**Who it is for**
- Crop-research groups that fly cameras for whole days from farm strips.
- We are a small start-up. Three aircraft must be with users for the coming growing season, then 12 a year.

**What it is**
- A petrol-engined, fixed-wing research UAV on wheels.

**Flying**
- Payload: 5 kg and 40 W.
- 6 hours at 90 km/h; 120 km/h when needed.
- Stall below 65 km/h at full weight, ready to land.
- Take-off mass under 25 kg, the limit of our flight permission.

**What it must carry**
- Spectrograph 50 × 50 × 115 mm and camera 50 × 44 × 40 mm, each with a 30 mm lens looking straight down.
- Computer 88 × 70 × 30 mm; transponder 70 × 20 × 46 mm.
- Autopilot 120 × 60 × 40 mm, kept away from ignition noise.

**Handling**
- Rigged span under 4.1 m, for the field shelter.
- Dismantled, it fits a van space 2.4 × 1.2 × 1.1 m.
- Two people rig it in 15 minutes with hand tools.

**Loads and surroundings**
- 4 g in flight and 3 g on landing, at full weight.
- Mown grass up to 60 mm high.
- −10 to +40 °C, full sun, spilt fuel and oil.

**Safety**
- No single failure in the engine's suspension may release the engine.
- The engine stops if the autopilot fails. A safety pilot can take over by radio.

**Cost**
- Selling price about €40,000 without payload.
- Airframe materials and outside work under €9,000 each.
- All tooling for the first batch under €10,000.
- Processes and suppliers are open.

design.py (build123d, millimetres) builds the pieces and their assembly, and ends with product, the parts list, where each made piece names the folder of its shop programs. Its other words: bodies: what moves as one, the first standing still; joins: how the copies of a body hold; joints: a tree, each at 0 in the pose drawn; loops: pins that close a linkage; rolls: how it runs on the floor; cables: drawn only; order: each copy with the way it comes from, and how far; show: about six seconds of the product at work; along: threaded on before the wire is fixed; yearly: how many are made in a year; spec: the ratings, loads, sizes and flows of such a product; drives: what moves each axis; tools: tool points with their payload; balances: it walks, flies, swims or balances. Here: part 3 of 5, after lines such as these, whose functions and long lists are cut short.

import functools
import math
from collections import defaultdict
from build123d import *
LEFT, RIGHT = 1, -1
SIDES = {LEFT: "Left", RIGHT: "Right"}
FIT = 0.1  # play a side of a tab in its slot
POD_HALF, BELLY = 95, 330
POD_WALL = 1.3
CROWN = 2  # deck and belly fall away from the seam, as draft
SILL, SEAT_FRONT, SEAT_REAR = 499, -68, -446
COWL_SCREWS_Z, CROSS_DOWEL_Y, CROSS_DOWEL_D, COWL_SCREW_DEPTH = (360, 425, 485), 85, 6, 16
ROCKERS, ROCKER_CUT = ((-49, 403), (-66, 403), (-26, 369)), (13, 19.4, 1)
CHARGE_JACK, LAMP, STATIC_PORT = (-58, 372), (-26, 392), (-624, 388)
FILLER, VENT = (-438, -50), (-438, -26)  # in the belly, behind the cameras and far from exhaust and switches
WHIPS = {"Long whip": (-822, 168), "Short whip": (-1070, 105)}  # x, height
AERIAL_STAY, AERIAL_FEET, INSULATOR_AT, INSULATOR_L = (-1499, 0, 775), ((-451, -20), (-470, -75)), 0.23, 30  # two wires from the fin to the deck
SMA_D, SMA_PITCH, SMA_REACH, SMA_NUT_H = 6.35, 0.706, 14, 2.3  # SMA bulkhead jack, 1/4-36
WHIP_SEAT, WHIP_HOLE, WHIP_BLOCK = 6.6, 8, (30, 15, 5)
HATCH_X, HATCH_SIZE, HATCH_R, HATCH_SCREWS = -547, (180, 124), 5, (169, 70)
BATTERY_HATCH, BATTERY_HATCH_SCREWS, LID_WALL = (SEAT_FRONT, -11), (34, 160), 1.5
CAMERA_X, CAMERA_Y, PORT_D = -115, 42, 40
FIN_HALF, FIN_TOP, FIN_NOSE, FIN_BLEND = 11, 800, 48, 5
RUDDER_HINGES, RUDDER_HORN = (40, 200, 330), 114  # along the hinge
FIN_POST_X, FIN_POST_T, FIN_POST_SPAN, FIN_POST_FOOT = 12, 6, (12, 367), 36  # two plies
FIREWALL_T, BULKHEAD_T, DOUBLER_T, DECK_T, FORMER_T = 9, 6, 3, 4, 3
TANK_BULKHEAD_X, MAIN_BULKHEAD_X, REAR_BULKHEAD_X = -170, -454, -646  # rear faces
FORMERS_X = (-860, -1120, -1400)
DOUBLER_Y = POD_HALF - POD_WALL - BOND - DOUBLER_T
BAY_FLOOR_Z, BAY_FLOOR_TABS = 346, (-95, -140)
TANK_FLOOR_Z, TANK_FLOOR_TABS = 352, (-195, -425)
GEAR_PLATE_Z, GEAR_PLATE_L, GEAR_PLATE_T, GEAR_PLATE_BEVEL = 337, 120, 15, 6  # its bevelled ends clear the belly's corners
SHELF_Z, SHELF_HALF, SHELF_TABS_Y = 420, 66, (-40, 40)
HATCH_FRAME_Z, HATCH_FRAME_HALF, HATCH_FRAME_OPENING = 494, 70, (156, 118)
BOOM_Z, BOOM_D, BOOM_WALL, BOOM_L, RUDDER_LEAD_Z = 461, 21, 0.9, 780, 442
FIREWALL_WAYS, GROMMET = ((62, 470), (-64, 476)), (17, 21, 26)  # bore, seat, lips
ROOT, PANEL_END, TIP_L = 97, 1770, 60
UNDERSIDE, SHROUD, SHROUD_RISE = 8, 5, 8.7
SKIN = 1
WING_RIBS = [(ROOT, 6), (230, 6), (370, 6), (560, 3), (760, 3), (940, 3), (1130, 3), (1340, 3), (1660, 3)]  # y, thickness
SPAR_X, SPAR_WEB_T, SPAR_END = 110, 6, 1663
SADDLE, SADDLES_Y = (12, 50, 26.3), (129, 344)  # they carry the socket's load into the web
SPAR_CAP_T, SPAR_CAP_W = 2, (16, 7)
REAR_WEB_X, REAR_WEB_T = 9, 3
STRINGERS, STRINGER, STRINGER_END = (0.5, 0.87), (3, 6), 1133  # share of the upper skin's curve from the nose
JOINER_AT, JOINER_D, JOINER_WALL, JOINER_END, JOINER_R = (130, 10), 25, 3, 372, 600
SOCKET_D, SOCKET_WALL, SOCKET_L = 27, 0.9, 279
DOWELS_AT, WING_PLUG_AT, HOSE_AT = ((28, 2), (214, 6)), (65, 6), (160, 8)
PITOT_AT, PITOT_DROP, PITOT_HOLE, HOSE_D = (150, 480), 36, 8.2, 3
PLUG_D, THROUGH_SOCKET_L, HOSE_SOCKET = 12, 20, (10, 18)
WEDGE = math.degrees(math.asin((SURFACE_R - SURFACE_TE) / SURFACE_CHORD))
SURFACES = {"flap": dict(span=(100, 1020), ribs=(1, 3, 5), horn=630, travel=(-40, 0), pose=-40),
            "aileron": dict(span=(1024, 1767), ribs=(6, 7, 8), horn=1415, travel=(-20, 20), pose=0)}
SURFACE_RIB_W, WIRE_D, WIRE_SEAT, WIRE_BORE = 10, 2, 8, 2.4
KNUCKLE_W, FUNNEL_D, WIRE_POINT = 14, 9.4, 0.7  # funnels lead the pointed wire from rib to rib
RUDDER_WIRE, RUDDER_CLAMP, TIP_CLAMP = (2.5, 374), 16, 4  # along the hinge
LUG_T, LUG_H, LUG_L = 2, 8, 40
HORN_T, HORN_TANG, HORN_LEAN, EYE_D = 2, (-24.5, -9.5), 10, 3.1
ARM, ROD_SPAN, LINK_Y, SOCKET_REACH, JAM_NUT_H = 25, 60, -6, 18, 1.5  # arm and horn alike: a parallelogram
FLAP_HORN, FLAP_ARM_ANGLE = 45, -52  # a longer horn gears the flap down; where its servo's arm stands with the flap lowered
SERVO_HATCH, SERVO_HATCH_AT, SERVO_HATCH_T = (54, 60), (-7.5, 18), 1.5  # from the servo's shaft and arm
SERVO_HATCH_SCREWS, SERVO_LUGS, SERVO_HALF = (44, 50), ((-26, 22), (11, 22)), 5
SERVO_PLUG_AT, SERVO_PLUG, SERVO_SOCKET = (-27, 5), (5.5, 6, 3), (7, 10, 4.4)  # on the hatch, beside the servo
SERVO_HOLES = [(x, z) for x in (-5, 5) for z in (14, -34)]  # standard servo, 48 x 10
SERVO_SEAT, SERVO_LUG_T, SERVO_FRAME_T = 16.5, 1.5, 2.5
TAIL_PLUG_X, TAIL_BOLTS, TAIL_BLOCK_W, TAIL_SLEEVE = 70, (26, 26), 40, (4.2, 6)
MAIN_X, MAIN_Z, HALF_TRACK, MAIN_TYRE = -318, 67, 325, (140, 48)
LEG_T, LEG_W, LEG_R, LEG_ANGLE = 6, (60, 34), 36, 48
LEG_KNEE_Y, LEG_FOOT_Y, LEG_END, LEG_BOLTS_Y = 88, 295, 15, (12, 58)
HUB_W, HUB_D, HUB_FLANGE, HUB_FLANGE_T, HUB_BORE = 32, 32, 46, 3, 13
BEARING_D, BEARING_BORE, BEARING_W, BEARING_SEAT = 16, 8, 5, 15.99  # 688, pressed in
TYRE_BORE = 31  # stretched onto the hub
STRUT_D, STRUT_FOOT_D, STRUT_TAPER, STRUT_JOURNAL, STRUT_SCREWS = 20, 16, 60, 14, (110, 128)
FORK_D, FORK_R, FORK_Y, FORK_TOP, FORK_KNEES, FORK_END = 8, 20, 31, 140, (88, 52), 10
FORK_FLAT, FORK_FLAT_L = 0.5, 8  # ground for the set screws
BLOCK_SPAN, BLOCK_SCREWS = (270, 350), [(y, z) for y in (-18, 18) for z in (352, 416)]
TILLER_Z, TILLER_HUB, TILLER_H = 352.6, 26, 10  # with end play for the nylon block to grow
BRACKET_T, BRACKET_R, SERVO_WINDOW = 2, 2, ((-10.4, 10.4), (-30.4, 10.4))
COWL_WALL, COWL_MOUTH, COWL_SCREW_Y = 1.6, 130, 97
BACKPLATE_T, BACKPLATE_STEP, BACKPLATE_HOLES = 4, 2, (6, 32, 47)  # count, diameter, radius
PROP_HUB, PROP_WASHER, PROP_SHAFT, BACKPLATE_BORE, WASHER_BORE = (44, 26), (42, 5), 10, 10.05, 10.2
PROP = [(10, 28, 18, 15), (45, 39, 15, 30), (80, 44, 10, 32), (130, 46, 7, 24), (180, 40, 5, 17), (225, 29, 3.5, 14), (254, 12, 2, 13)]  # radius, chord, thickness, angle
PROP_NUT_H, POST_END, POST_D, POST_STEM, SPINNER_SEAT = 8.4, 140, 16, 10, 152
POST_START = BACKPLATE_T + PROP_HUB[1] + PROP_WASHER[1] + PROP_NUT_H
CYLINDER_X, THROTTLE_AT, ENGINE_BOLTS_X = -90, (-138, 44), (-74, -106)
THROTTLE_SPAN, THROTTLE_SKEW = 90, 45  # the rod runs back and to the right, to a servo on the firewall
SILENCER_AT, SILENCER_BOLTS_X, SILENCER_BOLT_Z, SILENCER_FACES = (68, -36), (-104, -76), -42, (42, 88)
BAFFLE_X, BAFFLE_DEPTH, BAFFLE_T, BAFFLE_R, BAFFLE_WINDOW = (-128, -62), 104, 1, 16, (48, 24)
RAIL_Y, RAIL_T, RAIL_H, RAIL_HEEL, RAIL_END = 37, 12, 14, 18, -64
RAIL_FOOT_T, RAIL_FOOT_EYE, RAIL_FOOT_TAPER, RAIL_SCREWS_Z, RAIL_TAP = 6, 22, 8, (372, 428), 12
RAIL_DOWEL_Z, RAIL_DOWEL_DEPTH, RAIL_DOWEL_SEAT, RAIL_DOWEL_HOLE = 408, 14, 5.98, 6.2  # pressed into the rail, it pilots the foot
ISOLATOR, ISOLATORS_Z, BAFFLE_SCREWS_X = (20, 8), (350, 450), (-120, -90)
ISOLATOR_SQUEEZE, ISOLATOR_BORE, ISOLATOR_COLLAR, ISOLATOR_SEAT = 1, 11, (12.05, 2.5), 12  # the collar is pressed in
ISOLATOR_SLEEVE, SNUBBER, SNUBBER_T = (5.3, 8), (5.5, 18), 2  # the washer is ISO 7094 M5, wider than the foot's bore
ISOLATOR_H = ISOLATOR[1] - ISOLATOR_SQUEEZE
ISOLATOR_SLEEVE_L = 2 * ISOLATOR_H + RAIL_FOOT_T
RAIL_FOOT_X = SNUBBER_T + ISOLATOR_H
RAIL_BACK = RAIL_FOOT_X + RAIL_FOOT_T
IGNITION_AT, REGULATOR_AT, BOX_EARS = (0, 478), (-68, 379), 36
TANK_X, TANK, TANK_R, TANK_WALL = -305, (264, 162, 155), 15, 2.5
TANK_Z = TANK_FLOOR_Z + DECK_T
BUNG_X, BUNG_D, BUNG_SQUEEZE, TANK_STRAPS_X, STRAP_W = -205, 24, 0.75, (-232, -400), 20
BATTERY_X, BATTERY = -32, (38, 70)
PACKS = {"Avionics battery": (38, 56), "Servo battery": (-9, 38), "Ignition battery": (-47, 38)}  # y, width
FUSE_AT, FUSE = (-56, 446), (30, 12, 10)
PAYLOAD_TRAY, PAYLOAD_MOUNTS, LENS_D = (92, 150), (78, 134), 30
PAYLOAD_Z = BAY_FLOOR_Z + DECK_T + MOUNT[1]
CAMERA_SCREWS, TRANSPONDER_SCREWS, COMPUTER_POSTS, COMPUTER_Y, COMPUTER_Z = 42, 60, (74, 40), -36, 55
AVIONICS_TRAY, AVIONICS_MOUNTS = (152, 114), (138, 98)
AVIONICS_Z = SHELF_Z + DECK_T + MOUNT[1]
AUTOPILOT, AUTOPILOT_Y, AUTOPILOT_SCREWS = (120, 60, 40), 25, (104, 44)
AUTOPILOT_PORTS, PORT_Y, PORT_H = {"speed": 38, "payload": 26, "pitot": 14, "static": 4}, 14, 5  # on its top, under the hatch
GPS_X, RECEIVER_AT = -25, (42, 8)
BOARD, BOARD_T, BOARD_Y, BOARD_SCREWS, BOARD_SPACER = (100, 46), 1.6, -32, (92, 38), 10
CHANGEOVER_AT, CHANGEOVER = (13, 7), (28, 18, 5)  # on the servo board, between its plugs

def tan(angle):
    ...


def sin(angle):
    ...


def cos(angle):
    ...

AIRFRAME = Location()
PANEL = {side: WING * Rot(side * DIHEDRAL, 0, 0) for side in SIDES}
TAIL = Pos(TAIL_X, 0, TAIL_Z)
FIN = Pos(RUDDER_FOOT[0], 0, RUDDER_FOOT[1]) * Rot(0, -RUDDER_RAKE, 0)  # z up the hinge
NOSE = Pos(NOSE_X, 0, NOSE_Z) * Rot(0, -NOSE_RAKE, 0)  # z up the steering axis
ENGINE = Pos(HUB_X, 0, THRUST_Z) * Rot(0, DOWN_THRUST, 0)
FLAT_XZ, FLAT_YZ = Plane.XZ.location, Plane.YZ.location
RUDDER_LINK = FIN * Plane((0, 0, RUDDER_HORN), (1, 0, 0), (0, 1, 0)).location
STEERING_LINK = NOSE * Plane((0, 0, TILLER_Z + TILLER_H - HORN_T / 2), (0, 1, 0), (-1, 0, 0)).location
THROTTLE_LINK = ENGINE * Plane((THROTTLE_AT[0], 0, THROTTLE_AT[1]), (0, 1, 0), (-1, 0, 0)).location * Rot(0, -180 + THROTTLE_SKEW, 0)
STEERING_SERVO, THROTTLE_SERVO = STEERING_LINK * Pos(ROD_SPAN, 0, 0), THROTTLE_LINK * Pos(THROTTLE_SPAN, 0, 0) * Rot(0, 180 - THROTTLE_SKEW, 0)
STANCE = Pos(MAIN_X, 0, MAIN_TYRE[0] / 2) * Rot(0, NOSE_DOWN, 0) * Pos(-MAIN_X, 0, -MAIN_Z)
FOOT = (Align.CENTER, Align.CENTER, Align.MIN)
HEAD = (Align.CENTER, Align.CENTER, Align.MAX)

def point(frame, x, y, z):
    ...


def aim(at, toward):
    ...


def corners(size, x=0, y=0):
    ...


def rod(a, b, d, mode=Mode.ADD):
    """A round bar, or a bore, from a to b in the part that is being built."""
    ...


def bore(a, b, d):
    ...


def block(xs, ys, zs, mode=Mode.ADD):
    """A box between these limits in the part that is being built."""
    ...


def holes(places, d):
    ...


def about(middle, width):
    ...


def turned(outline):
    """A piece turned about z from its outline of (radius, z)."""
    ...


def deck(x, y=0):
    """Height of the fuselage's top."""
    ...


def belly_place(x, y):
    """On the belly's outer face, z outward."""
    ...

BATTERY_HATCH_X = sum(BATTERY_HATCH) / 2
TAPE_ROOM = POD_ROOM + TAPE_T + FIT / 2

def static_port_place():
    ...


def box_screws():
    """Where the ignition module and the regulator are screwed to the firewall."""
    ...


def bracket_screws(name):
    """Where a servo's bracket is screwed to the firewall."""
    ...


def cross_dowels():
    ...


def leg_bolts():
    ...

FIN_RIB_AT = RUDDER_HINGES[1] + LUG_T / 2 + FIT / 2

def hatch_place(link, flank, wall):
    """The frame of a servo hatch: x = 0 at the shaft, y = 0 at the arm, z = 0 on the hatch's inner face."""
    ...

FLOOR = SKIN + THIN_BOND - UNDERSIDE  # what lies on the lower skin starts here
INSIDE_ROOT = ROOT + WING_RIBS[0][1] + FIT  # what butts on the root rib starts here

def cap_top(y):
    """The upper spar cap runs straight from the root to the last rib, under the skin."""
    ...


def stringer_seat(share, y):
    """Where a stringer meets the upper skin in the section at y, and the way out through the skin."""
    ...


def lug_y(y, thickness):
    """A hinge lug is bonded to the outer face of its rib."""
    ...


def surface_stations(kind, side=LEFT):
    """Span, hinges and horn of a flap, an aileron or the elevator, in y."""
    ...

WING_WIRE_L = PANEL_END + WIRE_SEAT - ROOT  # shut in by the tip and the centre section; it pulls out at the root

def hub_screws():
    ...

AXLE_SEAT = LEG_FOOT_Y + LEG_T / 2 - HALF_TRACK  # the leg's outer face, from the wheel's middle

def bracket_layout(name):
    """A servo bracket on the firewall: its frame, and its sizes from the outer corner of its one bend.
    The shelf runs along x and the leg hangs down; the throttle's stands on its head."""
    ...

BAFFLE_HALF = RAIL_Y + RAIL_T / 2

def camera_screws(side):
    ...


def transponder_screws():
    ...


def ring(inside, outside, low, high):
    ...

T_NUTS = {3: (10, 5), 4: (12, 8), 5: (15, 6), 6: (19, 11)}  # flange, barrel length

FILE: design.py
def t_nut(d):
    flange, length = T_NUTS[d]
    return turned([(d / 2, -length), (d / 2 + 0.75, -length), (d / 2 + 0.75, 0), (flange / 2, 0), (flange / 2, 1.2), (d / 2, 1.2)])


def hex_spacer(length):
    with BuildPart() as part:
        with BuildSketch():
            RegularPolygon(2.75, 6, major_radius=False)
            Circle(1.5, mode=Mode.SUBTRACT)
        extrude(amount=length)
    return part.part


def rubber_mount(size, d, stud_length, depth):
    """A stud below, a tapped hole above."""
    return turned([(0, -stud_length), (d / 2, -stud_length), (d / 2, 0), (size[0] / 2, 0), (size[0] / 2, size[1]), (d / 2, size[1]), (d / 2, size[1] - depth), (0, size[1] - depth)])


def make_isolator():
    """A rubber ring between steel faces, as squeezed. Its collar sits in the rail's foot, and its far end centres on the sleeve;
    the collar meets the sleeve at the end of the travel sideways."""
    outside, way, lip = ISOLATOR[0] / 2, ISOLATOR_BORE / 2, ISOLATOR_SLEEVE[1] / 2 + FIT / 2
    collar, depth = ISOLATOR_COLLAR[0] / 2, ISOLATOR_COLLAR[1]
    return turned([(way, -depth), (collar - 0.3, -depth), (collar, 0.5 - depth), (collar, 0), (outside, 0), (outside, ISOLATOR_H),
                   (lip + 0.3, ISOLATOR_H), (lip, ISOLATOR_H - 0.3), (lip, ISOLATOR_H - 1), (way, ISOLATOR_H - 2.5)])


def make_cross_dowel():
    """Along z; its thread runs along x."""
    with BuildPart() as part:
        Cylinder(CROSS_DOWEL_D / 2, FIREWALL_T, align=HEAD)
        bore((-CROSS_DOWEL_D, 0, -FIREWALL_T / 2), (CROSS_DOWEL_D, 0, -FIREWALL_T / 2), 3)
        block(about(0, CROSS_DOWEL_D), about(0, 0.8), (-1, 0), Mode.SUBTRACT)
    return part.part


def tyre(size):
    r, half, bead = size[0] / 2, size[1] / 2, HUB_W / 2 - HUB_FLANGE_T
    with BuildPart() as part:
        with BuildSketch(Plane.XZ):
            with BuildLine():
                rim = [(TYRE_BORE / 2, bead), (HUB_FLANGE / 2 + 0.5, bead), (HUB_FLANGE / 2 + 0.5, HUB_W / 2)]
                Polyline(*rim[::-1], *[(x, -z) for x, z in rim])
                wall = [rim[-1], (r - 1.05 * half, half), (r - 0.3 * half, 0.72 * half)]
                Spline(*wall, (r, 0), *[(x, -z) for x, z in wall[::-1]])
            make_face()
            holes([(r - 0.3 * z * z / 12, z) for z in (-8, 0, 8)], 2.4)  # grooves of the tread
        revolve(axis=Axis.Z)
    return part.part


FUEL_NIPPLE = (-136, -21, 12)


def make_engine():
    """Crankcase, inverted cylinder, plug and rear carburettor."""
    x, port = CYLINDER_X, SILENCER_FACES[0]
    with BuildPart() as engine:
        rod((-118, 0, 0), (-62, 0, 0), 61)
        rod((-62, 0, 0), (-35, 0, 0), 40)
        rod((-42, 0, 0), (-35, 0, 0), 70)  # the alternator's stator
        block((-113, -67), about(0, 2 * RAIL_Y + RAIL_T - 1), (0, 6))
        rod((x, 0, -20), (x, 0, -96), 46)
        for k in range(10):
            with BuildSketch(Plane.XY.offset(-42 - 6 * k)):
                with Locations((x, 0)):
                    RectangleRounded(66, 76, 12)
            extrude(amount=-2)
        block(about(x, 40), (0, port), about(SILENCER_BOLT_Z, 16))  # exhaust port
        rod((x - 10, 6, -88), (x - 48, 28, -92), 18)  # plug and cap
        block((-152, -118), (-15, 15), (-14, 18))
        rod((-164, 0, 2), (-152, 0, 2), 24)
        rod((THROTTLE_AT[0], 0, 18), (THROTTLE_AT[0], 0, THROTTLE_AT[1] - 4), 10)
        rod((-128, -13, 12), FUEL_NIPPLE, 4)
        bore((-165, 0, 2), (-150, 0, 2), 15)
        bore((-35, 0, 0), (-100, 0, 0), 15.1)
        bore((THROTTLE_AT[0], 0, THROTTLE_AT[1] - 20.2), (THROTTLE_AT[0], 0, THROTTLE_AT[1]), 5.1)
        for bolt in ENGINE_BOLTS_X:
            for side in SIDES:
                bore((bolt, side * RAIL_Y, 0), (bolt, side * RAIL_Y, 6), 5.5)
        for bolt in SILENCER_BOLTS_X:
            bore((bolt, port, SILENCER_BOLT_Z), (bolt, port - 12, SILENCER_BOLT_Z), 5)
    return engine.part


def make_crankshaft():
    """With the alternator's rotor and the propeller driver, about z."""
    return turned([(0, -99), (7.5, -99), (7.5, -34), (39, -34), (39, -15), (16, -13), (16, -8), (23, -6), (23, 0),
                   (PROP_SHAFT / 2, 0), (PROP_SHAFT / 2, 57), (4, 58), (0, 58)])


def lever(shaft):
    """A servo's arm or the throttle lever with its shaft, which runs along +y."""
    with BuildPart() as part:
        with BuildSketch(Plane.XZ):
            with Locations((0, -ARM / 2)):
                SlotCenterToCenter(ARM, 8, rotation=90)
        extrude(amount=HORN_T / 2, both=True)
        rod((0, -1.5, 0), (0, shaft, 0), 5)
        rod((0, 0, -ARM), (0, 3, -ARM), 7)
        bore((0, -2, -ARM), (0, 3, -ARM), 3)
    return part.part


def make_silencer():
    """Its pipe ends 110 outboard of the nearer camera's window, and points away from it."""
    (y, z), (port, seat) = SILENCER_AT, SILENCER_FACES
    with BuildPart() as silencer:
        rod((-138, y, z), (-58, y, z), 40)
        fillet(silencer.edges().filter_by(GeomType.CIRCLE), 6)
        block(about(CYLINDER_X, 40), (port, y), about(SILENCER_BOLT_Z, 16))
        for bolt in SILENCER_BOLTS_X:
            rod((bolt, y, SILENCER_BOLT_Z), (bolt, seat, SILENCER_BOLT_Z), 10)
            bore((bolt, port, SILENCER_BOLT_Z), (bolt, seat + 1, SILENCER_BOLT_Z), 5.5)
        with BuildLine() as path:
            FilletPolyline((-122, y + 8, z - 3), (-122, 108, -52), (-160, 152, -84), radius=25)
        with BuildSketch(Plane(path.line @ 0, z_dir=path.line % 0)):
            Circle(7)
            Circle(6, mode=Mode.SUBTRACT)
        sweep(path=path.line)
    return silencer.part


def make_propeller():
    """Right-handed about z; the blades lie along y."""
    with BuildPart() as blade:
        for radius, chord, thickness, angle in PROP:
            with BuildSketch(Plane((0, radius, PROP_HUB[1] / 2), (1, 0, 0), (0, 1, 0))):
                with BuildLine():
                    turn = lambda u, v: (u * cos(angle) - v * sin(angle), u * sin(angle) + v * cos(angle))
                    for s in (1, -1):
                        Bezier(*[turn(u * chord, s * v * thickness) for u, v in ((-0.5, 0), (-0.45, 0.8), (0.2, 0.5), (0.5, 0))])
                make_face()
        loft()
    with BuildPart() as propeller:
        Cylinder(PROP_HUB[0] / 2, PROP_HUB[1], align=FOOT)
        for turn in (0, 180):
            add(blade.part, rotation=(0, 0, turn))
        Hole(PROP_SHAFT / 2 + 0.05)
    return propeller.part


def make_thin_servo():
    """30 x 10 x 35.5, lying flat; the shaft runs along y."""
    with BuildPart() as case:
        block((-22.5, 7.5), (4, 39.5), (-SERVO_HALF, SERVO_HALF))
        block((-29.5, 14.5), (18.5, 25.5), about(0, SERVO_LUG_T))
        for x, y in SERVO_LUGS:
            bore((x, y, -1), (x, y, 1), 2.4)
        bore((0, 4, 0), (0, 12.2, 0), 5.1)
    return case.part


def make_standard_servo():
    """40 x 20 x 38; the shaft runs along y."""
    with BuildPart() as case:
        block((-10, 10), (7, 43), (-30, 10))
        block((-9, 9), (SERVO_SEAT - 2.5, SERVO_SEAT), (-37, 17))
        rod((0, 4, 0), (0, 7, 0), 14)
        for x, z in SERVO_HOLES:
            bore((x, 6, z), (x, SERVO_SEAT, z), 3.2)
        bore((0, 4, 0), (0, 12.2, 0), 5.1)
    return case.part


def make_link_ball():
    """A 6 mm ball on an M3 stud along +y."""
    shoulder = -LINK_Y - HORN_T / 2
    with BuildPart() as ball:
        Sphere(3)
        rod((0, 0, 0), (0, shoulder + 7, 0), 3)
        rod((0, shoulder - 1.8, 0), (0, shoulder, 0), 5.5)
    return ball.part


def make_link_socket():
    with BuildPart() as socket:
        rod((0, -2.1, 0), (0, 2.1, 0), 9)
        rod((3.8, 0, 0), (SOCKET_REACH, 0, 0), 5)
        Sphere(3.04, mode=Mode.SUBTRACT)
        bore((8, 0, 0), (SOCKET_REACH, 0, 0), 3)
    return socket.part


LOCK_WASHERS = {3: (3.2, 5.5, 0.45), 4: (4.3, 7, 0.5), 5: (5.3, 9, 0.6), 6: (6.4, 10, 0.7)}  # Schnorr S, pressed flat


def lock_washer(d):
    inside, outside, thickness = LOCK_WASHERS[d]
    return ring(inside, outside, 0, thickness)


def make_grommet():
    way, seat, lip = (d / 2 for d in GROMMET)
    return turned([(way, 1.5), (lip, 1.5), (lip, 0), (seat, 0), (seat, -FIREWALL_T), (lip, -FIREWALL_T), (lip, -FIREWALL_T - 1.5), (way, -FIREWALL_T - 1.5)])


def make_plug():
    """Keyed by a flat; its face is z = 0 and its nose points down."""
    with BuildPart() as plug:
        Cylinder(PLUG_D / 2, 7, align=FOOT)
        Cylinder(4, 6, align=HEAD)
        block((3, 5), (-4, 4), (-6, 0), Mode.SUBTRACT)
    return plug.part


def make_socket():
    with BuildPart() as socket:
        Cylinder(PLUG_D / 2, 11, align=HEAD)
        Cylinder(4.15, 6.5, align=HEAD, mode=Mode.SUBTRACT)
        block((3.15, 4.5), (-3, 3), (-6.5, 0))
    return socket.part


def make_through_socket():
    """A panel's plug slides into its face, and the loom's plug is screwed into its back."""
    with BuildPart() as socket:
        Cylinder(PLUG_D / 2, THROUGH_SOCKET_L, align=HEAD)
        Cylinder(4.15, 6.5, align=HEAD, mode=Mode.SUBTRACT)
        block((3.15, 4.5), (-3, 3), (-6.5, 0))
        bore((0, 0, -THROUGH_SOCKET_L), (0, 0, 7 - THROUGH_SOCKET_L), 8)
    return socket.part


def make_loom_plug():
    return turned([(0, -6), (4, -6), (4, 0), (PLUG_D / 2, 0), (PLUG_D / 2, 7), (3.5, 9), (3.5, 14), (0, 14)])


def make_hose_socket():
    """It seals on the panel's coupling; the fuselage's hose is pushed into its back, and can be released."""
    d, length = HOSE_SOCKET
    return turned([(3.05, 0), (d / 2, 0), (d / 2, -length), (HOSE_D / 2, -length), (HOSE_D / 2, -9.5), (3.05, -9.5)])


def connector_half(size, along):
    """Half of a latching connector; the halves meet at y = 0."""
    with BuildPart() as half:
        block(about(0, size[0]), (0, along * size[1]), about(SERVO_SOCKET[2] / 2, size[2]))
    return half.part


def eared_box(size):
    """An electronic module that is screwed down by two ears on x."""
    with BuildPart() as box:
        Box(*size, align=FOOT)
        fillet(box.edges().filter_by(Axis.Z), 3)
        block(about(0, 2 * BOX_EARS + 10), (-6, 6), (0, 2.5))
        for s in (1, -1):
            bore((s * BOX_EARS, 0, 0), (s * BOX_EARS, 0, 3), 3.2)
    return box.part


def cased(size, screws=(), lens=0):
    """A cased unit that stands on z = 0, with M3 holes 6 deep in its underside."""
    with BuildPart() as case:
        Box(*size, align=FOOT)
        fillet(case.edges().filter_by(Axis.Z), 3)
        for x, y in screws:
            bore((x, y, 0), (x, y, 6), 3)
        if lens:
            Cylinder(LENS_D / 2, lens, align=HEAD)
    return case.part

def autopilot_port(name):
    return AUTOPILOT_PORTS[name], PORT_Y, AUTOPILOT[2] + PORT_H


def make_autopilot():
    with BuildPart() as autopilot:
        add(cased(AUTOPILOT, corners(AUTOPILOT_SCREWS)))
        for name, d in zip(AUTOPILOT_PORTS, (8, 8, HOSE_D, HOSE_D)):
            rod(autopilot_port(name), Vector(autopilot_port(name)) - (0, 0, PORT_H), d)
    return autopilot.part


def make_computer():
    with BuildPart() as computer:
        Box(88, 70, 3, align=FOOT)
        Box(64, 66, 30, align=FOOT)
        for x, y in corners(COMPUTER_POSTS):
            bore((x, y, 0), (x, y, 3), 3.2)
    return computer.part


def strap(width, height, radius):
    """A closed band about x, round what stands on z = 0 and the floor under it."""
    with BuildPart() as band:
        with BuildSketch(Plane.YZ):
            for grow, mode in ((1, Mode.ADD), (0.02, Mode.SUBTRACT)):
                with BuildLine():
                    y, low, high = width / 2 + grow, -DECK_T - grow, height + grow
                    FilletPolyline((-y, low), (-y, high), (y, high), (y, low), radius=radius + grow - 0.02) if radius else Polyline((-y, low), (-y, high), (y, high), (y, low))
                    Line((y, low), (-y, low))
                make_face(mode=mode)
        extrude(amount=STRAP_W / 2, both=True)
    return band.part


def make_bung():
    """An expanding stopper with nipples for feed, filler and vent, at the size it swells to when free."""
    with BuildPart() as bung:
        r = BUNG_D / 2 + BUNG_SQUEEZE
        add(turned([(0, -10), (r - 1.5, -10), (r, -7), (r, 0), (15, 0), (15, 3), (0, 3)]))
        with PolarLocations(7, 3):
            Cylinder(2, 8, align=FOOT)
            Hole(1.5)
    return bung.part


def make_rocker():
    with BuildPart() as switch:
        Box(21, 15, 2, align=FOOT)
        with BuildSketch(Plane.XZ):
            Polygon((-8, 2), (8.3, 2), (8.3, 5), (-8, 3), align=None)
        extrude(amount=5, both=True)
        Box(19, 12.7, 11, align=HEAD)
        fillet(switch.edges().filter_by(Axis.Z).filter_by_position(Axis.Z, -11, -1), 1)
        Box(7.8, 4.8, 17, align=HEAD)
    return switch.part


def panel_fitting(head, shank, length, way):
    return turned([(way / 2, -length), (shank / 2, -length), (shank / 2, 0), (head / 2, 0), (head / 2, 1), (head / 2 - 1, 2), (way / 2, 2)])


def hose_fitting():
    """M8 through the skin, with a nipple for tube of 3 bore."""
    return turned([(1.25, -17), (1.6, -17), (2, -14), (2, -9), (4, -9), (4, 0), (6, 0), (6, 1), (5, 2), (1.25, 2)])


def make_lamp():
    return turned([(0, -12), (4, -12), (4, 0), (5, 0), (5, 1), (2.5, 1.5), (1.5, 3), (0, 3.3)])


def make_aerial_jack():
    """Its shoulder is z = 0; the pigtail is crimped on below."""
    with BuildPart() as jack:
        with BuildSketch():
            RegularPolygon(4, 6, major_radius=False)
        extrude(amount=-2)
        Cylinder(2, 6, align=HEAD)
        Cylinder(SMA_D / 2, SMA_REACH, align=FOOT)
    return jack.part


def make_aerial_nut():
    with BuildPart() as part:
        add(thin_nut(SMA_D, 8, SMA_NUT_H))
        add(ring(SMA_D, 12, 0, 0.6))
    return part.part


def whip(height, coil):
    """An aerial with an SMA plug in its foot; coil: the height of its loading coil."""
    knot = [(2, coil - 8), (4, coil - 5), (4, coil + 5), (1.5, coil + 8)] if coil else []
    return turned([(0, 8), (SMA_D / 2, 8), (SMA_D / 2, SMA_NUT_H), (5, SMA_NUT_H), (5, 9), (4, 11), (3.5, 24), (2.2, 30), *knot, (1.5 if coil else 2.2, height), (0, height)])


def make_insulator():
    """Two beads on a waist."""
    half = [(3, -INSULATOR_L / 2), (4.5, -12), (4.5, -6), (2.2, -2)]
    return turned([(0.7, -INSULATOR_L / 2), *half, *[(r, -z) for r, z in half[::-1]], (0.7, INSULATOR_L / 2)])


def thin_nut(d, across, high):
    with BuildPart() as part:
        with BuildSketch():
            RegularPolygon(across / 2, 6, major_radius=False)
            Circle(d / 2, mode=Mode.SUBTRACT)
        extrude(amount=high)
    return part.part


# ---------------------------------------------------------------- places, joins and the order of assembly

PLACES, BODIES = defaultdict(list), {"airframe": []}
JOINS, JOINTS, LOOPS, DRIVES, ROLLING = [], [], [], [], []
# Set screws, ball studs, bobbin studs, the isolators' bolts and the cowl's screws are set with thread-locker, which isn't listed as a join
X, Y, Z = Vector(1, 0, 0), Vector(0, 1, 0), Vector(0, 0, 1)
HALF_TURN = {LEFT: Location(), RIGHT: Rot(0, 0, 180)}
RODS = {"Pushrod": ROD_SPAN - 20, "Throttle rod": THROTTLE_SPAN - 20}
SERVO_TORQUE, SERVO_SPEED = {"Wing servo": (0.5, 1.05), "Standard servo": (0.6, 1.3)}, {"Wing servo": 400, "Standard servo": 300}


def put(piece, at, body="airframe"):
    """Places a copy of the piece, and gives its name."""
    PLACES[piece].append(at)
    name = f"{piece}-{len(PLACES[piece])}"
    BODIES.setdefault(body, []).append(name)
    return name


def join(kind, copy, *others):
    JOINS.extend([copy, other, kind] for other in others)


def spot(frame, at=(0, 0, 0)):
    return [round(v, 3) for v in point(STANCE * frame, *at)]


def way(frame, toward):
    return [round(v, 6) for v in point(STANCE * frame, *toward) - point(STANCE * frame, 0, 0, 0)]


def first(*names):
    return {"put": list(names)}


def bring(names, frame, toward, travel):
    return {"put": [names] if isinstance(names, str) else list(names), "from": way(frame, Vector(toward).normalized()), "travel": travel}


def lead(names, frame, *moves):
    return {"put": list(names), "path": [way(frame, move) for move in moves]}


def aside(name, steps, frame, toward, travel):
    return [{"group": name, "steps": steps}, bring("@" + name, frame, toward, travel)]


def fasten(piece, frame, places, toward, travel, body="airframe"):
    """Copies that stand at these places with their z along toward, and come from there."""
    return bring([put(piece, frame * aim(at, toward), body) for at in places], frame, toward, travel)


def locked(screw_piece, frame, places, toward, travel, body="airframe"):
    """Screws, each on a ribbed lock washer."""
    d = int(screw_piece.split("M")[1][0])
    return [fasten(f"Lock washer M{d}", frame, places, toward, travel, body),
            fasten(screw_piece, frame, [Vector(at) + Vector(toward) * LOCK_WASHERS[d][2] for at in places], toward, travel, body)]


def wire_lock(host, frame, at, out, body="airframe"):
    """The insert and set screw that hold a hinge wire; gives the step of each."""
    at, out = Vector(at), Vector(out)
    return (seat("press", host, fasten("Insert M3", frame, [at + out * 7], out, 10, body)), fasten("Set screw M3", frame, [at + out * (6 + WIRE_D / 2)], out, 10, body))


def seat(kind, host, step):
    join(kind, host, *step["put"])
    return step


def hinge(name, frame, axis, travel=None, on="airframe"):
    JOINTS.append({"name": name, "type": "hinge", "on": on, "moves": name, "at": spot(frame), "axis": way(frame, axis), **({"range": list(travel)} if travel else {})})


def linkage(name, link, shaft, horn, angle, hand, servo, case, arm, nut_on_horn=True, rod_piece="Pushrod"):
    """The rod with its ball links from a servo's arm to the horn. shaft: where the servo turns, in the link's frame;
    horn: its length and angle; angle: that of the arm."""
    lever_end = lambda length, turn: Vector(-length * sin(turn), hand * LINK_Y, -length * cos(turn))
    eye, pin, ratio = lever_end(*horn), shaft + lever_end(ARM, angle), horn[0] / ARM
    along, rod_body = (pin - eye).normalized(), name + " rod"
    slope = -math.degrees(math.atan2(along.Z, along.X))
    steps = [first(put(rod_piece, link * aim((eye + pin + along * RODS[rod_piece]) / 2, along), rod_body))]
    for at, turn, body in ((eye, 0, name), (pin, 180, name + " servo")):
        ends = [put("Link socket", link * Pos(at) * Rot(0, slope + turn, 0), rod_body), put("Link ball", link * Pos(at) * HALF_TURN[hand], body)]
        outward = along * (1 if turn else -1)
        steps += [fasten("Jam nut", link, [at - outward * (SOCKET_REACH + JAM_NUT_H)], outward, 14, rod_body), bring(ends, link, outward, 14)]
    hinge(name + " servo", link * Pos(shaft), Y)
    hinge(rod_body, link * Pos(pin), Y, on=name + " servo")
    LOOPS.append({"between": [rod_body, name], "at": spot(link, eye), "axis": way(link, Y)})
    rated, peak = (round(ratio * torque, 2) for torque in SERVO_TORQUE[servo])
    DRIVES.append({"joint": name, "by": [case, arm], "rated": rated, "peak": peak, "speed": round(SERVO_SPEED[servo] / ratio)})
    steps = aside(name + " link", steps, link, -hand * Y, 9)
    return steps + ([fasten("Nut M3", link, [(eye.X, hand * HORN_T / 2, eye.Z)], hand * Y, 6, name)] if nut_on_horn else [])


def servo_frame(place, skin, hand=1):
    frame = put("Servo frame", place * Pos(SERVO_HATCH_AT[0], hand * SERVO_HATCH_AT[1], 0))
    join("glue", skin, frame)
    return bring(frame, place, Z, 20)


def surface_servo(name, link, place, horn=(ARM, HORN_LEAN), angle=HORN_LEAN, hand=1):
    """A thin servo on its hatch, and its link to the horn. The airframe's lead is plugged in while the hatch hangs outside."""
    shaft, connector = place * Pos(0, 0, SERVO_HALF), place * Pos(SERVO_PLUG_AT[0], hand * SERVO_PLUG_AT[1], 0) * HALF_TURN[hand]
    hatch = put("Servo hatch" if hand > 0 else "Left servo hatch", place)
    case = put("Wing servo", shaft * Rot(90 - 90 * hand, 0, 0))
    arm = put("Wing servo arm", shaft * Rot(0, angle, 0) * HALF_TURN[hand], name + " servo")
    socket, plug = put("Servo socket", connector), put("Servo plug", connector)
    join("glue", hatch, socket)
    steps = [first(hatch), lead([case, arm], place, (0, 0, 4.5), (30 * sin(angle), 0, 30 * cos(angle))),
             fasten("Servo screw", shaft, [(x, hand * y, SERVO_LUG_T / 2) for x, y in SERVO_LUGS], Z, 8), bring([socket, plug], place, Z, 12)]
    return [*aside(name + " hatch", steps, place, -Z, 16),
            fasten("Servo screw", place, [(x, hand * y, -SERVO_HATCH_T) for x, y in corners(SERVO_HATCH_SCREWS, *SERVO_HATCH_AT)], -Z, 8),
            *linkage(name, link, (link.inverse() * shaft).position, horn, angle, hand, "Wing servo", case, arm)]


def standard_servo(name, link, shaft, angle, **more):
    """A servo in its bracket, with a parallelogram link."""
    at = (link.inverse() * shaft).position
    case, arm = put("Standard servo", shaft), put("Standard servo arm", link * Pos(at) * Rot(0, angle, 0), name + " servo")
    return [bring([case, arm], link, -Y, 30), fasten("Screw M3x10", shaft, [(x, SERVO_SEAT - 2.5, z) for x, z in SERVO_HOLES], -Y, 12),
            fasten("Nut M3", shaft, [(x, SERVO_SEAT + BRACKET_T, z) for x, z in SERVO_HOLES], Y, 6.5),
            *linkage(name, link, at, (ARM, angle), angle, 1, "Standard servo", case, arm, **more)]


def firewall_bracket(name):
    return [bring(put(f"{name.title()} bracket", bracket_layout(name)["frame"]), AIRFRAME, X, 20),
            *locked("Screw M4x12", AIRFRAME, [(BRACKET_T, y, z) for y, z in bracket_screws(name)], X, 14)]


def control_surface(name, piece, frame, stations, horn_piece="Horn"):
    """A wrapped skin with its ribs and horn, hung on the lugs."""
    span, hinges, horn_y = stations
    skin = put(piece, frame, name)
    ribs = [put("Surface rib", frame * Pos(0, y, 0), name) for y in (horn_y, span[0] + KNUCKLE_W / 2, span[1] - KNUCKLE_W / 2, *hinges)]
    horn = put(horn_piece, frame * Pos(0, horn_y + HORN_T / 2, 0) * FLAT_XZ, name)
    join("glue", skin, *ribs)
    join("glue", ribs[0], horn)
    return [first(skin), bring(ribs, frame, Y, span[1] - span[0] + 5), bring(horn, frame, -Z, 12)]


def soft_deck(host, height, places):
    """A deck with the four rubber mounts of a tray."""
    return [first(host), fasten("Tray mount", AIRFRAME, [(x, y, height + DECK_T) for x, y in places], Z, 11),
            fasten("Nut M3", AIRFRAME, [(x, y, height) for x, y in places], -Z, 7)]


TAIL_SEAT = TAIL * Pos(TAIL_PLUG_X, 0, -UNDERSIDE)


def whip_base(x):
    return Pos(x, 0, deck(x)) * Rot(0, -math.degrees(math.atan2(deck(x + 10) - deck(x - 10), 20)), 0)


def fuselage():
    upright = lambda piece, x: put(piece, Pos(x, 0, 0) * FLAT_YZ)
    level = lambda piece, z: put(piece, Pos(0, 0, z))
    right, left = (put("Doubler", Pos(0, y, 0) * FLAT_XZ) for y in (-DOUBLER_Y, DOUBLER_Y + DOUBLER_T))
    firewall, tank_wall = upright("Firewall", -FIREWALL_T), upright("Tank bulkhead", TANK_BULKHEAD_X)
    main_wall, rear_wall = upright("Main bulkhead", MAIN_BULKHEAD_X), upright("Rear bulkhead", REAR_BULKHEAD_X)
    formers = [upright(f"Boom former {k + 1}", x) for k, x in enumerate(FORMERS_X)]
    bay_floor, tank_floor, gear_plate = level("Bay floor", BAY_FLOOR_Z), level("Tank floor", TANK_FLOOR_Z), level("Gear plate", GEAR_PLATE_Z)
    shelf, hatch_frame = level("Avionics shelf", SHELF_Z), level("Hatch frame", HATCH_FRAME_Z)
    boom, spar = put("Boom tube", aim((REAR_BULKHEAD_X + BULKHEAD_T + 2, 0, BOOM_Z), -X)), put("Fin spar", AIRFRAME)
    plies = [put("Fin post", FIN * Pos(FIN_POST_X + k * FIN_POST_T / 2, 0, 0) * FLAT_YZ) for k in (0, 1)]
    rib, cap, saddle = put("Fin rib", FIN * Pos(0, 0, FIN_RIB_AT)), put("Fin cap", AIRFRAME), put("Tail saddle", TAIL_SEAT)
    halves = {side: put(f"{SIDES[side]} fuselage half", AIRFRAME) for side in SIDES}
    deck_tape, belly_tape, bay_tape, fin_tape = tapes = [put(name, AIRFRAME) for name in ("Deck tape", "Belly tape", "Bay tape", "Fin tape")]
    ledges = []
    for side, doubler in ((LEFT, left), (RIGHT, right)):
        join("glue", doubler, firewall, tank_wall, main_wall, bay_floor, tank_floor, gear_plate)
        ledge, nuts = put("Hatch ledge", Pos(BATTERY_HATCH_X, 0, SILL - BULKHEAD_T) * HALF_TURN[side]), corners(BATTERY_HATCH_SCREWS, BATTERY_HATCH_X)
        join("glue", doubler, ledge)
        ledges += aside(f"{SIDES[side]} ledge", [first(ledge), seat("press", ledge, fasten("T-nut M3", AIRFRAME, [(x, y, SILL - BULKHEAD_T) for x, y in nuts if y * side > 0], -Z, 8))], AIRFRAME, Z, 12)
    for wall in (main_wall, rear_wall):
        join("glue", wall, shelf, hatch_frame)
    join("glue", boom, rear_wall, *formers, spar)
    join("glue", spar, rib, cap, saddle)
    join("glue", plies[1], plies[0], rib, cap)
    join("glue", halves[LEFT], halves[RIGHT], left)
    join("glue", halves[RIGHT], right)
    shells = {}
    for side, half in halves.items():
        join("glue", half, firewall, main_wall, rear_wall, *formers, *plies, spar, rib, cap, *tapes)
        pane = Pos(CAMERA_X, side * CAMERA_Y, BELLY + POD_WALL + CAMERA_Y * tan(CROWN) + FIT) * Rot(side * CROWN, 0, 0)
        shells[side] = [first(half), seat("glue", half, bring(put("Window", pane), pane, Z, 10))]
    shells[RIGHT].append(servo_frame(hatch_place(RUDDER_LINK, FIN_HALF, POD_WALL), halves[RIGHT]))
    behind = lambda places: [(-FIREWALL_T, y, z) for y, z in places]
    jacks, whips = [], []  # jacks and pigtails go in while the boom is open; the whips screw on from outside
    for name, (x, _) in WHIPS.items():
        base = whip_base(x)
        backing, jack = put("Aerial block", base * Pos(0, 0, -TAPE_ROOM)), put("Aerial jack", base * Pos(0, 0, -TAPE_ROOM - WHIP_BLOCK[2]))
        join("glue", backing, deck_tape, jack)
        jacks += [bring(backing, base, -Z, 8), bring(jack, base, -Z, 16)]
        whips += [bring(put(piece, base), base, Z, 12) for piece in ("Aerial nut", name)]
    dowels = [put("Cross dowel", Pos(0, y, z) * FLAT_YZ) for y, z in cross_dowels()]
    return [
        first(right), bring(tank_wall, AIRFRAME, Y, 10), bring(tank_floor, AIRFRAME, Y, 10),
        *aside("bay floor", soft_deck(bay_floor, BAY_FLOOR_Z, corners(PAYLOAD_MOUNTS, CAMERA_X)), AIRFRAME, Y, 10), bring(left, AIRFRAME, Y, 10), *ledges,
        *aside("gear plate", [first(gear_plate), seat("press", gear_plate, fasten("T-nut M6", AIRFRAME, [(x, y, GEAR_PLATE_Z + GEAR_PLATE_T) for x, y in leg_bolts()], Z, 13))], AIRFRAME, -Z, 20),
        *aside("firewall", [first(firewall),
                            seat("press", firewall, fasten("T-nut M5", AIRFRAME, behind([(side * RAIL_Y, z) for side in SIDES for z in ISOLATORS_Z]), -X, 10)),
                            seat("press", firewall, fasten("T-nut M4", AIRFRAME, behind([*BLOCK_SCREWS, *bracket_screws("steering"), *bracket_screws("throttle")]), -X, 10)),
                            seat("glue", firewall, bring(dowels, AIRFRAME, X, 12)),
                            fasten("Grommet", AIRFRAME, [(0, y, z) for y, z in FIREWALL_WAYS], X, 14)], AIRFRAME, X, 20),
        bring(main_wall, AIRFRAME, -X, 12),
        *aside("shelf", soft_deck(shelf, SHELF_Z, corners(AVIONICS_MOUNTS, HATCH_X)), AIRFRAME, -X, 12),
        *aside("hatch frame", [first(hatch_frame), seat("press", hatch_frame, fasten("T-nut M3", AIRFRAME, [(x, y, HATCH_FRAME_Z) for x, y in corners(HATCH_SCREWS, HATCH_X)], -Z, 8))], AIRFRAME, -X, 12),
        bring(rear_wall, AIRFRAME, -X, 12), bring(boom, AIRFRAME, -X, 14), bring(formers, AIRFRAME, -X, 600), bring(spar, AIRFRAME, -X, 80),
        *aside("deck tape", [first(deck_tape), *jacks], AIRFRAME, Z, 30), bring([belly_tape, bay_tape], AIRFRAME, -Z, 20),
        *aside("right half", shells[RIGHT], AIRFRAME, -Y, 110), lead([fin_tape], AIRFRAME, (-8, 0, 0), (0, 30, 0)),
        *aside("fin post", [first(plies[1]), bring(plies[0], FIN, -X, 8), bring(rib, FIN, X, 10)], FIN, -X, 30),
        *aside("left half", shells[LEFT], AIRFRAME, Y, 110),
        bring(cap, AIRFRAME, Z, 24), *aside("tail saddle", [first(saddle), seat("glue", saddle, bring(put("Socket", TAIL_SEAT), AIRFRAME, Z, 14))], AIRFRAME, Z, 50),
        *whips,
        seat("glue", halves[RIGHT], fasten("Static port", static_port_place(), [(0, 0, FIT)], Z, 12))]


def rudder():
    blade, horn = put("Rudder", FIN, "rudder"), put("Horn", RUDDER_LINK * Pos(0, HORN_T / 2, 0) * FLAT_XZ, "rudder")
    lugs = [put("Hinge lug", FIN * Pos(0, 0, s - LUG_T / 2)) for s in RUDDER_HINGES]
    wire = put("Rudder wire", FIN * Pos(0, 0, RUDDER_WIRE[0]), "rudder")
    insert, set_screw = wire_lock(blade, FIN, (0, 0, RUDDER_CLAMP), Y, "rudder")
    for ply in ("Fin post-1", "Fin post-2"):
        join("glue", ply, *lugs)
    join("glue", blade, horn)
    hinge("rudder", RUDDER_LINK, Y, (-30, 30))
    return [bring(lugs, FIN, -X, 40), *aside("rudder", [first(blade), bring(horn, RUDDER_LINK, -Z, 14), insert], FIN, -X, 30), bring(wire, FIN, -Z, 380), set_screw,
            *surface_servo("rudder", RUDDER_LINK, hatch_place(RUDDER_LINK, FIN_HALF, POD_WALL))]


def wheel(name, tyre_piece, frame, on="airframe"):
    """Hub, tyre, flange and two bearings, pushed onto the axle from +z and held by a screw."""
    hub, rubber = put("Hub", frame, name), put(tyre_piece, frame, name)
    spacer = put("Bearing spacer", frame * Pos(0, 0, BEARING_W - HUB_W / 2), on)
    bearings = [[put("Bearing outer ring", at, name), put("Bearing inner ring", at, on)] for at in (frame * Pos(0, 0, z) for z in (-HUB_W / 2, HUB_W / 2 - BEARING_W))]
    join("press", hub, rubber, *[rings[0] for rings in bearings])
    hinge(name, frame, Z if way(frame, Z)[1] > 0 else -Z, on=on)
    ROLLING.append([name, rubber])
    steps = [first(hub), bring(bearings[0], frame, -Z, 8), bring(spacer, frame, Z, 30), bring(bearings[1], frame, Z, 8), bring(rubber, frame, Z, 45),
             bring(put("Hub flange", frame * Pos(0, 0, HUB_W / 2 - HUB_FLANGE_T), name), frame, Z, 12),
             *locked("Screw M3x8", frame, [(x, y, HUB_W / 2) for x, y in hub_screws()], Z, 12, name)]
    return [*aside(name, steps, frame, Z, 42), fasten("Washer M5", frame, [(0, 0, HUB_W / 2)], Z, 10, on), *locked("Screw M5x10", frame, [(0, 0, HUB_W / 2 + 1)], Z, 14, on)]


def main_gear():
    steps = []
    for side, word in SIDES.items():
        frame = aim((MAIN_X, side * HALF_TRACK, MAIN_Z), side * Y)
        steps += [bring(put("Main leg", Pos(MAIN_X, 0, 0) * HALF_TURN[side]), AIRFRAME, -Z, 20),
                  *locked("Screw M6x20", AIRFRAME, [(MAIN_X, side * y, GEAR_PLATE_Z - LEG_T) for y in LEG_BOLTS_Y], -Z, 24),
                  bring(put("Main axle", frame), frame, Z, 20), fasten("Nut M8", frame, [(0, 0, AXLE_SEAT - LEG_T)], -Z, 12),
                  *wheel(f"{word.lower()} wheel", "Main tyre", frame)]
    return steps


def nose_gear():
    body, frame = "steering", NOSE * Plane((0, 0, 0), (0, 0, 1), (0, -1, 0)).location
    bearing = put("Nose block", AIRFRAME)
    bushes = [seat("press", bearing, fasten("Strut bush", NOSE, [(0, 0, s)], toward, 18)) for s, toward in zip(BLOCK_SPAN, (-Z, Z))]
    tiller = NOSE * Pos(0, 0, TILLER_Z + TILLER_H) * Rot(180, 0, 0)
    hinge(body, STEERING_LINK, Y, (-30, 30))
    leg = [first(put("Nose strut", NOSE, body)), bring(put("Nose fork", NOSE, body), NOSE, -Z, 45),
           fasten("Set screw M4", NOSE, [(FORK_FLAT - FORK_D / 2 - 6, 0, s) for s in STRUT_SCREWS], -X, 8, body),
           bring(put("Nose axle", frame, body), NOSE, -Z, 24), fasten("Set screw M5", frame, [(0, 0, FORK_FLAT - FORK_Y - FORK_D / 2 - 8)], -Z, 10, body),
           *wheel("nose wheel", "Nose tyre", frame, body)]
    return [*aside("nose block", [first(bearing), *bushes], AIRFRAME, X, 20), *locked("Screw M4x16", AIRFRAME, [(6, y, z) for y, z in BLOCK_SCREWS], X, 18),
            *aside("nose leg", leg, NOSE, -Z, 110), bring(put("Tiller", tiller, body), NOSE, Z, 14),
            fasten("Set screw M4", tiller, [(0, STRUT_JOURNAL / 2 + 5.98, TILLER_H / 2)], Y, 8, body),
            *firewall_bracket("steering")]


SHAFT = ENGINE * Rot(0, 90, 0)  # z forward along the crankshaft


def engine_mount():
    """Four fail-safe mounts. Each bolt draws two washers tight on a steel sleeve, and they squeeze an isolator onto each face of the
    rail's foot: the rubber is pressed whichever way the engine pulls, and without it the foot is still captive on the bolt."""
    mounts = lambda x, sides=SIDES: [(x, side * RAIL_Y, z) for side in sides for z in ISOLATORS_Z]
    steps = [seat("glue", "Firewall-1", fasten("Snubbing washer", AIRFRAME, mounts(0), X, 10))]
    for side, word in SIDES.items():
        rail = put("Engine rail", Pos(0, side * RAIL_Y + RAIL_T / 2, 0) * FLAT_XZ)
        foot = put("Rail foot", Pos(RAIL_FOOT_X, side * RAIL_Y, 0) * FLAT_YZ)
        pilot = seat("press", rail, fasten("Dowel", AIRFRAME, [(RAIL_BACK + RAIL_DOWEL_DEPTH, side * RAIL_Y, RAIL_DOWEL_Z)], -X, 18))
        rings = [seat("press", foot, fasten("Isolator", AIRFRAME, mounts(x, [side]), toward, 10)) for x, toward in ((RAIL_BACK, X), (RAIL_FOOT_X, -X))]
        steps += aside(f"{word} rail", [first(rail), pilot, *aside(f"{word} rail foot", [first(foot), *rings], AIRFRAME, -X, 12),
                                        *locked("Screw M5x16", AIRFRAME, [(RAIL_FOOT_X, side * RAIL_Y, z) for z in RAIL_SCREWS_Z], -X, 18)], AIRFRAME, X, 60)
    return [*steps, fasten("Isolator sleeve", AIRFRAME, mounts(SNUBBER_T), X, 24), fasten("Snubbing washer", AIRFRAME, mounts(SNUBBER_T + ISOLATOR_SLEEVE_L), X, 14),
            *locked("Screw M5x35", AIRFRAME, mounts(2 * SNUBBER_T + ISOLATOR_SLEEVE_L), X, 38)]


def power_unit():
    unit = [put("Engine", ENGINE), put("Crankshaft", SHAFT, "propeller"), put("Throttle lever", THROTTLE_LINK * Rot(0, 180, 0), "throttle")]
    hinge("propeller", ENGINE, X)
    hinge("throttle", THROTTLE_LINK, Y, (-37.5, 37.5))
    DRIVES.append({"joint": "propeller", "by": unit[:2], "rated": 3.8, "peak": 4.2, "speed": 45000})
    boxes = [put("Ignition module", Pos(0, *IGNITION_AT) * FLAT_YZ), put("Regulator", Pos(0, *REGULATOR_AT) * FLAT_YZ * Rot(0, 0, 90))]
    return [bring(boxes, AIRFRAME, X, 20), fasten("Bracket screw", AIRFRAME, [(2.5, y, z) for y, z in box_screws()], X, 12),
            *engine_mount(),
            *standard_servo("steering", STEERING_LINK, STEERING_SERVO, 0), *firewall_bracket("throttle"),
            bring(unit, ENGINE, X, 130), *locked("Screw M5x16", ENGINE, [(x, side * RAIL_Y, 6) for x in ENGINE_BOLTS_X for side in SIDES], Z, 18),
            bring(put("Baffle", ENGINE), ENGINE, X, 190),
            *[step for side in SIDES for step in locked("Screw M3x6", ENGINE, [(x, side * (BAFFLE_HALF + BAFFLE_T), -RAIL_H / 2) for x in BAFFLE_SCREWS_X], side * Y, 10)],
            *standard_servo("throttle", THROTTLE_LINK, THROTTLE_SERVO, 180, nut_on_horn=False, rod_piece="Throttle rod")]


def nose():
    on_shaft = lambda piece, z, travel: bring(put(piece, SHAFT * Pos(0, 0, z), "propeller"), SHAFT, Z, travel)
    washer = BACKPLATE_T + PROP_HUB[1]
    return [bring(put("Cowl", AIRFRAME), AIRFRAME, X, 310),
            *[fasten("Cowl screw", AIRFRAME, [(-FIREWALL_T / 2, side * COWL_SCREW_Y, z) for z in COWL_SCREWS_Z], side * Y, 18) for side in SIDES],
            bring(put("Silencer", ENGINE), ENGINE, Y, 70), *locked("Screw M5x55", ENGINE, [(x, SILENCER_FACES[1], SILENCER_BOLT_Z) for x in SILENCER_BOLTS_X], Y, 58),
            on_shaft("Backplate", 0, 62), on_shaft("Propeller", BACKPLATE_T, 58), on_shaft("Prop washer", washer, 32), on_shaft("Nut M10", washer + PROP_WASHER[1], 26),
            on_shaft("Spinner post", POST_START, 18), on_shaft("Spinner", 0, 145), *locked("Screw M5x25", SHAFT, [(0, 0, SPINNER_SEAT)], Z, 32, "propeller")]


PAYLOAD = Pos(CAMERA_X, 0, PAYLOAD_Z)
AVIONICS = Pos(HATCH_X, 0, AVIONICS_Z)
SERVO_BOARD = AVIONICS * Pos(0, BOARD_Y, DECK_T + BOARD_SPACER)
TANK_PLACE = Pos(TANK_X, 0, TANK_Z)
FUSE_PLACE = Plane((FUSE_AT[0], -DOUBLER_Y, FUSE_AT[1]), (1, 0, 0), (0, 1, 0)).location


def equipment():
    side_wall = lambda x, z: Plane((x, -POD_HALF, z), (0, 0, 1), (0, -1, 0)).location
    half, tank = "Right fuselage half-1", put("Tank", TANK_PLACE)
    packs = [put(name, Pos(BATTERY_X, y, BAY_FLOOR_Z + DECK_T)) for name, (y, _) in PACKS.items()]
    pack_straps = [put("Battery strap", Pos(BATTERY_X, y, BAY_FLOOR_Z + DECK_T) * Rot(0, 0, 90)) for y, _ in PACKS.values()]
    tank_straps = [put("Tank strap", Pos(x, 0, TANK_Z)) for x in TANK_STRAPS_X]
    for band, pack in zip(pack_straps, packs):
        join("tie", band, pack, "Bay floor-1")
    for band in tank_straps:
        join("tie", band, tank, "Tank floor-1")
    on = lambda places, z: [(x, y, z) for x, y in places]
    posts, pillars = corners(COMPUTER_POSTS, 0, COMPUTER_Y), corners(BOARD_SCREWS, 0, BOARD_Y)
    units = [put(name, PAYLOAD * Pos(0, y, DECK_T)) for name, y in (("Spectrograph", CAMERA_Y), ("Camera", -CAMERA_Y), ("Transponder", 0))]
    payload = [first(put("Payload tray", PAYLOAD)), bring(units, PAYLOAD, Z, 25), fasten("Computer post", PAYLOAD, on(posts, DECK_T), Z, 10),
               fasten("Screw M3x8", PAYLOAD, on([*camera_screws(LEFT), *camera_screws(RIGHT), *transponder_screws(), *posts], 0), -Z, 10)]
    autopilot = put("Autopilot", AVIONICS * Pos(0, AUTOPILOT_Y, DECK_T))
    avionics = [first(put("Avionics tray", AVIONICS)), bring(autopilot, AVIONICS, Z, 10), fasten("Board spacer", AVIONICS, on(pillars, DECK_T), Z, 10),
                fasten("Screw M3x8", AVIONICS, on([*corners(AUTOPILOT_SCREWS, 0, AUTOPILOT_Y), *pillars], 0), -Z, 10),
                *aside("servo board", [first(put("Servo board", SERVO_BOARD)),
                                       seat("glue", "Servo board-1", bring(put("Changeover module", SERVO_BOARD * Pos(*CHANGEOVER_AT, BOARD_T)), SERVO_BOARD, Z, 10))],
                       AVIONICS, Z, 40),  # the module is soldered on, which is listed as glue
                fasten("Screw M3x6", SERVO_BOARD, on(corners(BOARD_SCREWS), BOARD_T), Z, 8),
                seat("glue", autopilot, bring([put(name, AVIONICS * Pos(*at, DECK_T + AUTOPILOT[2])) for name, at in (("GPS aerial", (GPS_X, AUTOPILOT_Y)), ("Receiver", RECEIVER_AT))], AVIONICS, Z, 10))]
    return [seat("snap", half, bring([put("Rocker switch", side_wall(*at)) for at in ROCKERS], AIRFRAME, -Y, 20)),
            bring([put("Charge socket", side_wall(*CHARGE_JACK)), put("Ignition lamp", side_wall(*LAMP))], AIRFRAME, -Y, 16),
            *[lead([put("Panel nut", side_wall(*at) * aim((0, 0, -POD_WALL), -Z))], AIRFRAME, (0, 40, 0), (0, 0, 160)) for at in (CHARGE_JACK, LAMP)],
            *[step for name, at in (("Fuel filler", FILLER), ("Tank vent", VENT)) for step in (
                bring(put(name, belly_place(*at)), belly_place(*at), Z, 20), fasten("Panel nut", belly_place(*at), [(0, 0, -POD_WALL)], -Z, 18))],
            seat("glue", "Doubler-1", lead([put("Payload fuse", FUSE_PLACE)], AIRFRAME, (0, 40, 0), (10, 0, 0), (0, 0, 100))),
            *[bring(pack, AIRFRAME, Z, 170) for pack in packs], {"put": pack_straps, "in_place": "tied"},
            *aside("tank", [first(tank), seat("press", tank, fasten("Bung", TANK_PLACE, [(BUNG_X - TANK_X, 0, TANK[2])], Z, 14))], AIRFRAME, Z, 170),
            {"put": tank_straps, "in_place": "tied"},
            *aside("payload", payload, AIRFRAME, Z, 180), fasten("Screw M3x8", PAYLOAD, on(corners(PAYLOAD_MOUNTS), DECK_T), Z, 10),
            bring(put("Computer", PAYLOAD * Pos(0, COMPUTER_Y, DECK_T + COMPUTER_Z)), AIRFRAME, Z, 100), fasten("Screw M3x8", PAYLOAD, on(posts, DECK_T + COMPUTER_Z + 3), Z, 10),
            *aside("avionics", avionics, AIRFRAME, Z, 90), fasten("Screw M3x8", AVIONICS, on(corners(AVIONICS_MOUNTS), DECK_T), Z, 10),
            bring(put("Avionics hatch", AIRFRAME), AIRFRAME, Z, 20), fasten("Screw M3x10", AIRFRAME, on(corners(HATCH_SCREWS, HATCH_X), HATCH_FRAME_Z + BULKHEAD_T + 3), Z, 14),
            bring(put("Battery hatch", AIRFRAME), AIRFRAME, Z, 20), fasten("Screw M3x10", AIRFRAME, on(corners(BATTERY_HATCH_SCREWS, BATTERY_HATCH_X), SILL + 3), Z, 14)]


def wing_hatch(side, kind):
    return hatch_place(PANEL[side] * Pos(0, side * SURFACES[kind]["horn"], 0), UNDERSIDE, SKIN)

def wing_panel(side):
    frame, word, out = PANEL[side], SIDES[side], side * Y
    across = lambda y, thickness: frame * Pos(0, side * y + thickness / 2, 0) * FLAT_XZ
    web_at = lambda x, thickness: frame * Pos(x, 0, 0) * HALF_TURN[side] * Pos(-thickness / 2, 0, 0) * FLAT_YZ
    cap_at = lambda z, slope: frame * Pos(SPAR_X, side * ROOT, z) * Rot(0, 0, side * 90) * Rot(0, slope, 0)
    at = lambda place, y: (place[0], side * y, place[1])
    lower, upper, tip = put(f"{word} lower skin", frame), put(f"{word} upper skin", frame), put(f"{word} wing tip", frame * Pos(0, side * PANEL_END, 0))
    ribs = [put(f"Wing rib {k + 1}", across(y + t / 2, t)) for k, (y, t) in enumerate(WING_RIBS)]
    web, rear_web = put("Spar web", web_at(SPAR_X, SPAR_WEB_T)), put("Rear web", web_at(REAR_WEB_X + REAR_WEB_T / 2, REAR_WEB_T))
    slope = math.degrees(math.atan2(cap_top(ROOT) - cap_top(SPAR_END), SPAR_END - ROOT))
    caps = [put("Spar cap", cap_at(FLOOR, 0)), put("Spar cap", cap_at(cap_top(ROOT) - SPAR_CAP_T, slope))]
    socket, wire = put("Joiner socket", frame * Plane(at(JOINER_AT, ROOT), -Z, out).location), put("Wing wire", frame * aim((0, side * ROOT, 0), out))
    tape, bead, stringers = put(f"{word} nose tape", frame), put(f"{word} spar bead", frame), []
    for share in STRINGERS:
        (start, end), up = [Vector(at(tuple(stringer_seat(share, y)[0]), y)) for y in (INSIDE_ROOT, STRINGER_END)], stringer_seat(share, ROOT)[1]
        stringers.append(put("Stringer", frame * Plane(start, end - start, (end - start).cross(Vector(up.X, 0, up.Y))).location * Pos(0, 0, -STRINGER[0] / 2)))
        join("glue", stringers[-1], upper, *[rib for rib, (y, _) in zip(ribs, WING_RIBS) if ROOT < y < STRINGER_END])
    lugs = {k: put("Hinge lug", across(lug_y(*WING_RIBS[k]), LUG_T)) for surface in SURFACES.values() for k in surface["ribs"]}
    for k, lug in lugs.items():
        join("glue", lug, ribs[k])
    for host in (lower, upper, web, rear_web):
        join("glue", host, *ribs)
    join("glue", web, *caps)
    join("glue", lower, upper, caps[0], rear_web, tape, tip)
    join("glue", upper, bead, rear_web, tape, tip)
    join("glue", bead, caps[1])
    join("glue", socket, *ribs[:3])
    saddles = [put("Socket saddle", frame * Pos(0, side * y, 0)) for y in SADDLES_Y]
    for host in (web, socket):
        join("glue", host, *saddles)
    root = ROOT + WING_RIBS[0][1]
    skeleton = [first(web), bring(ribs, frame, Z, 30), bring(caps[0], frame, -Z, 8), bring(caps[1], frame, Z, 8), bring(rear_web, frame, -X, 8),
                bring(list(lugs.values()), frame, -X, 36), bring(saddles, frame, X, 16), bring(socket, frame, -out, SOCKET_L + 5),
                *[bring(stringer, frame, (up.X, 0, up.Y), 12) for stringer, (_, up) in zip(stringers, [stringer_seat(share, ROOT) for share in STRINGERS])],
                seat("glue", ribs[0], fasten("Dowel", frame, [at(place, root) for place in DOWELS_AT], -out, 10)),
                seat("glue", ribs[0], bring(put("Plug", frame * aim(at(WING_PLUG_AT, ROOT), out)), frame, -out, 12))]
    if side == LEFT:
        skeleton.append(seat("glue", ribs[0], fasten("Hose coupling", frame, [at(HOSE_AT, root)], -out, 10)))
    steps = [first(lower), *[servo_frame(wing_hatch(side, kind), lower, -side) for kind in SURFACES], bring(tape, frame, Z, 20),
             *aside(f"{word} skeleton", skeleton, frame, Z, 20), {"put": [bead], "in_place": "poured"}, bring(upper, frame, Z, 40)]
    servos = []
    for kind, surface in SURFACES.items():
        name, link, angle = f"{word.lower()} {kind}", frame * Pos(0, side * surface["horn"], 0), surface["pose"] - WEDGE
        hinge(name, link, Y, [end - surface["pose"] for end in surface["travel"]])
        horn, length, arm_angle = ("Flap horn", FLAP_HORN, FLAP_ARM_ANGLE) if kind == "flap" else ("Horn", ARM, angle + HORN_LEAN)
        steps += aside(name, control_surface(name, f"{word} {kind} skin", frame * Rot(0, angle, 0), surface_stations(kind, side), horn), frame, -X, 20)
        servos += surface_servo(name, link, wing_hatch(side, kind), (length, angle + HORN_LEAN), arm_angle, -side)
    steps += [bring(tip, frame, out, 14), bring(wire, frame, -out, WING_WIRE_L + 5), *servos]
    if side == LEFT:
        foot = frame * Pos(*PITOT_AT, -UNDERSIDE)
        mast = put("Pitot mast", foot)
        steps += [seat("glue", lower, bring(mast, frame, -Z, 8)), seat("glue", mast, fasten("Pitot tube", foot, [(3, 0, -PITOT_DROP)], X, 12))]
    return aside(f"{word} panel", steps, frame, out, JOINER_END - ROOT + 10)
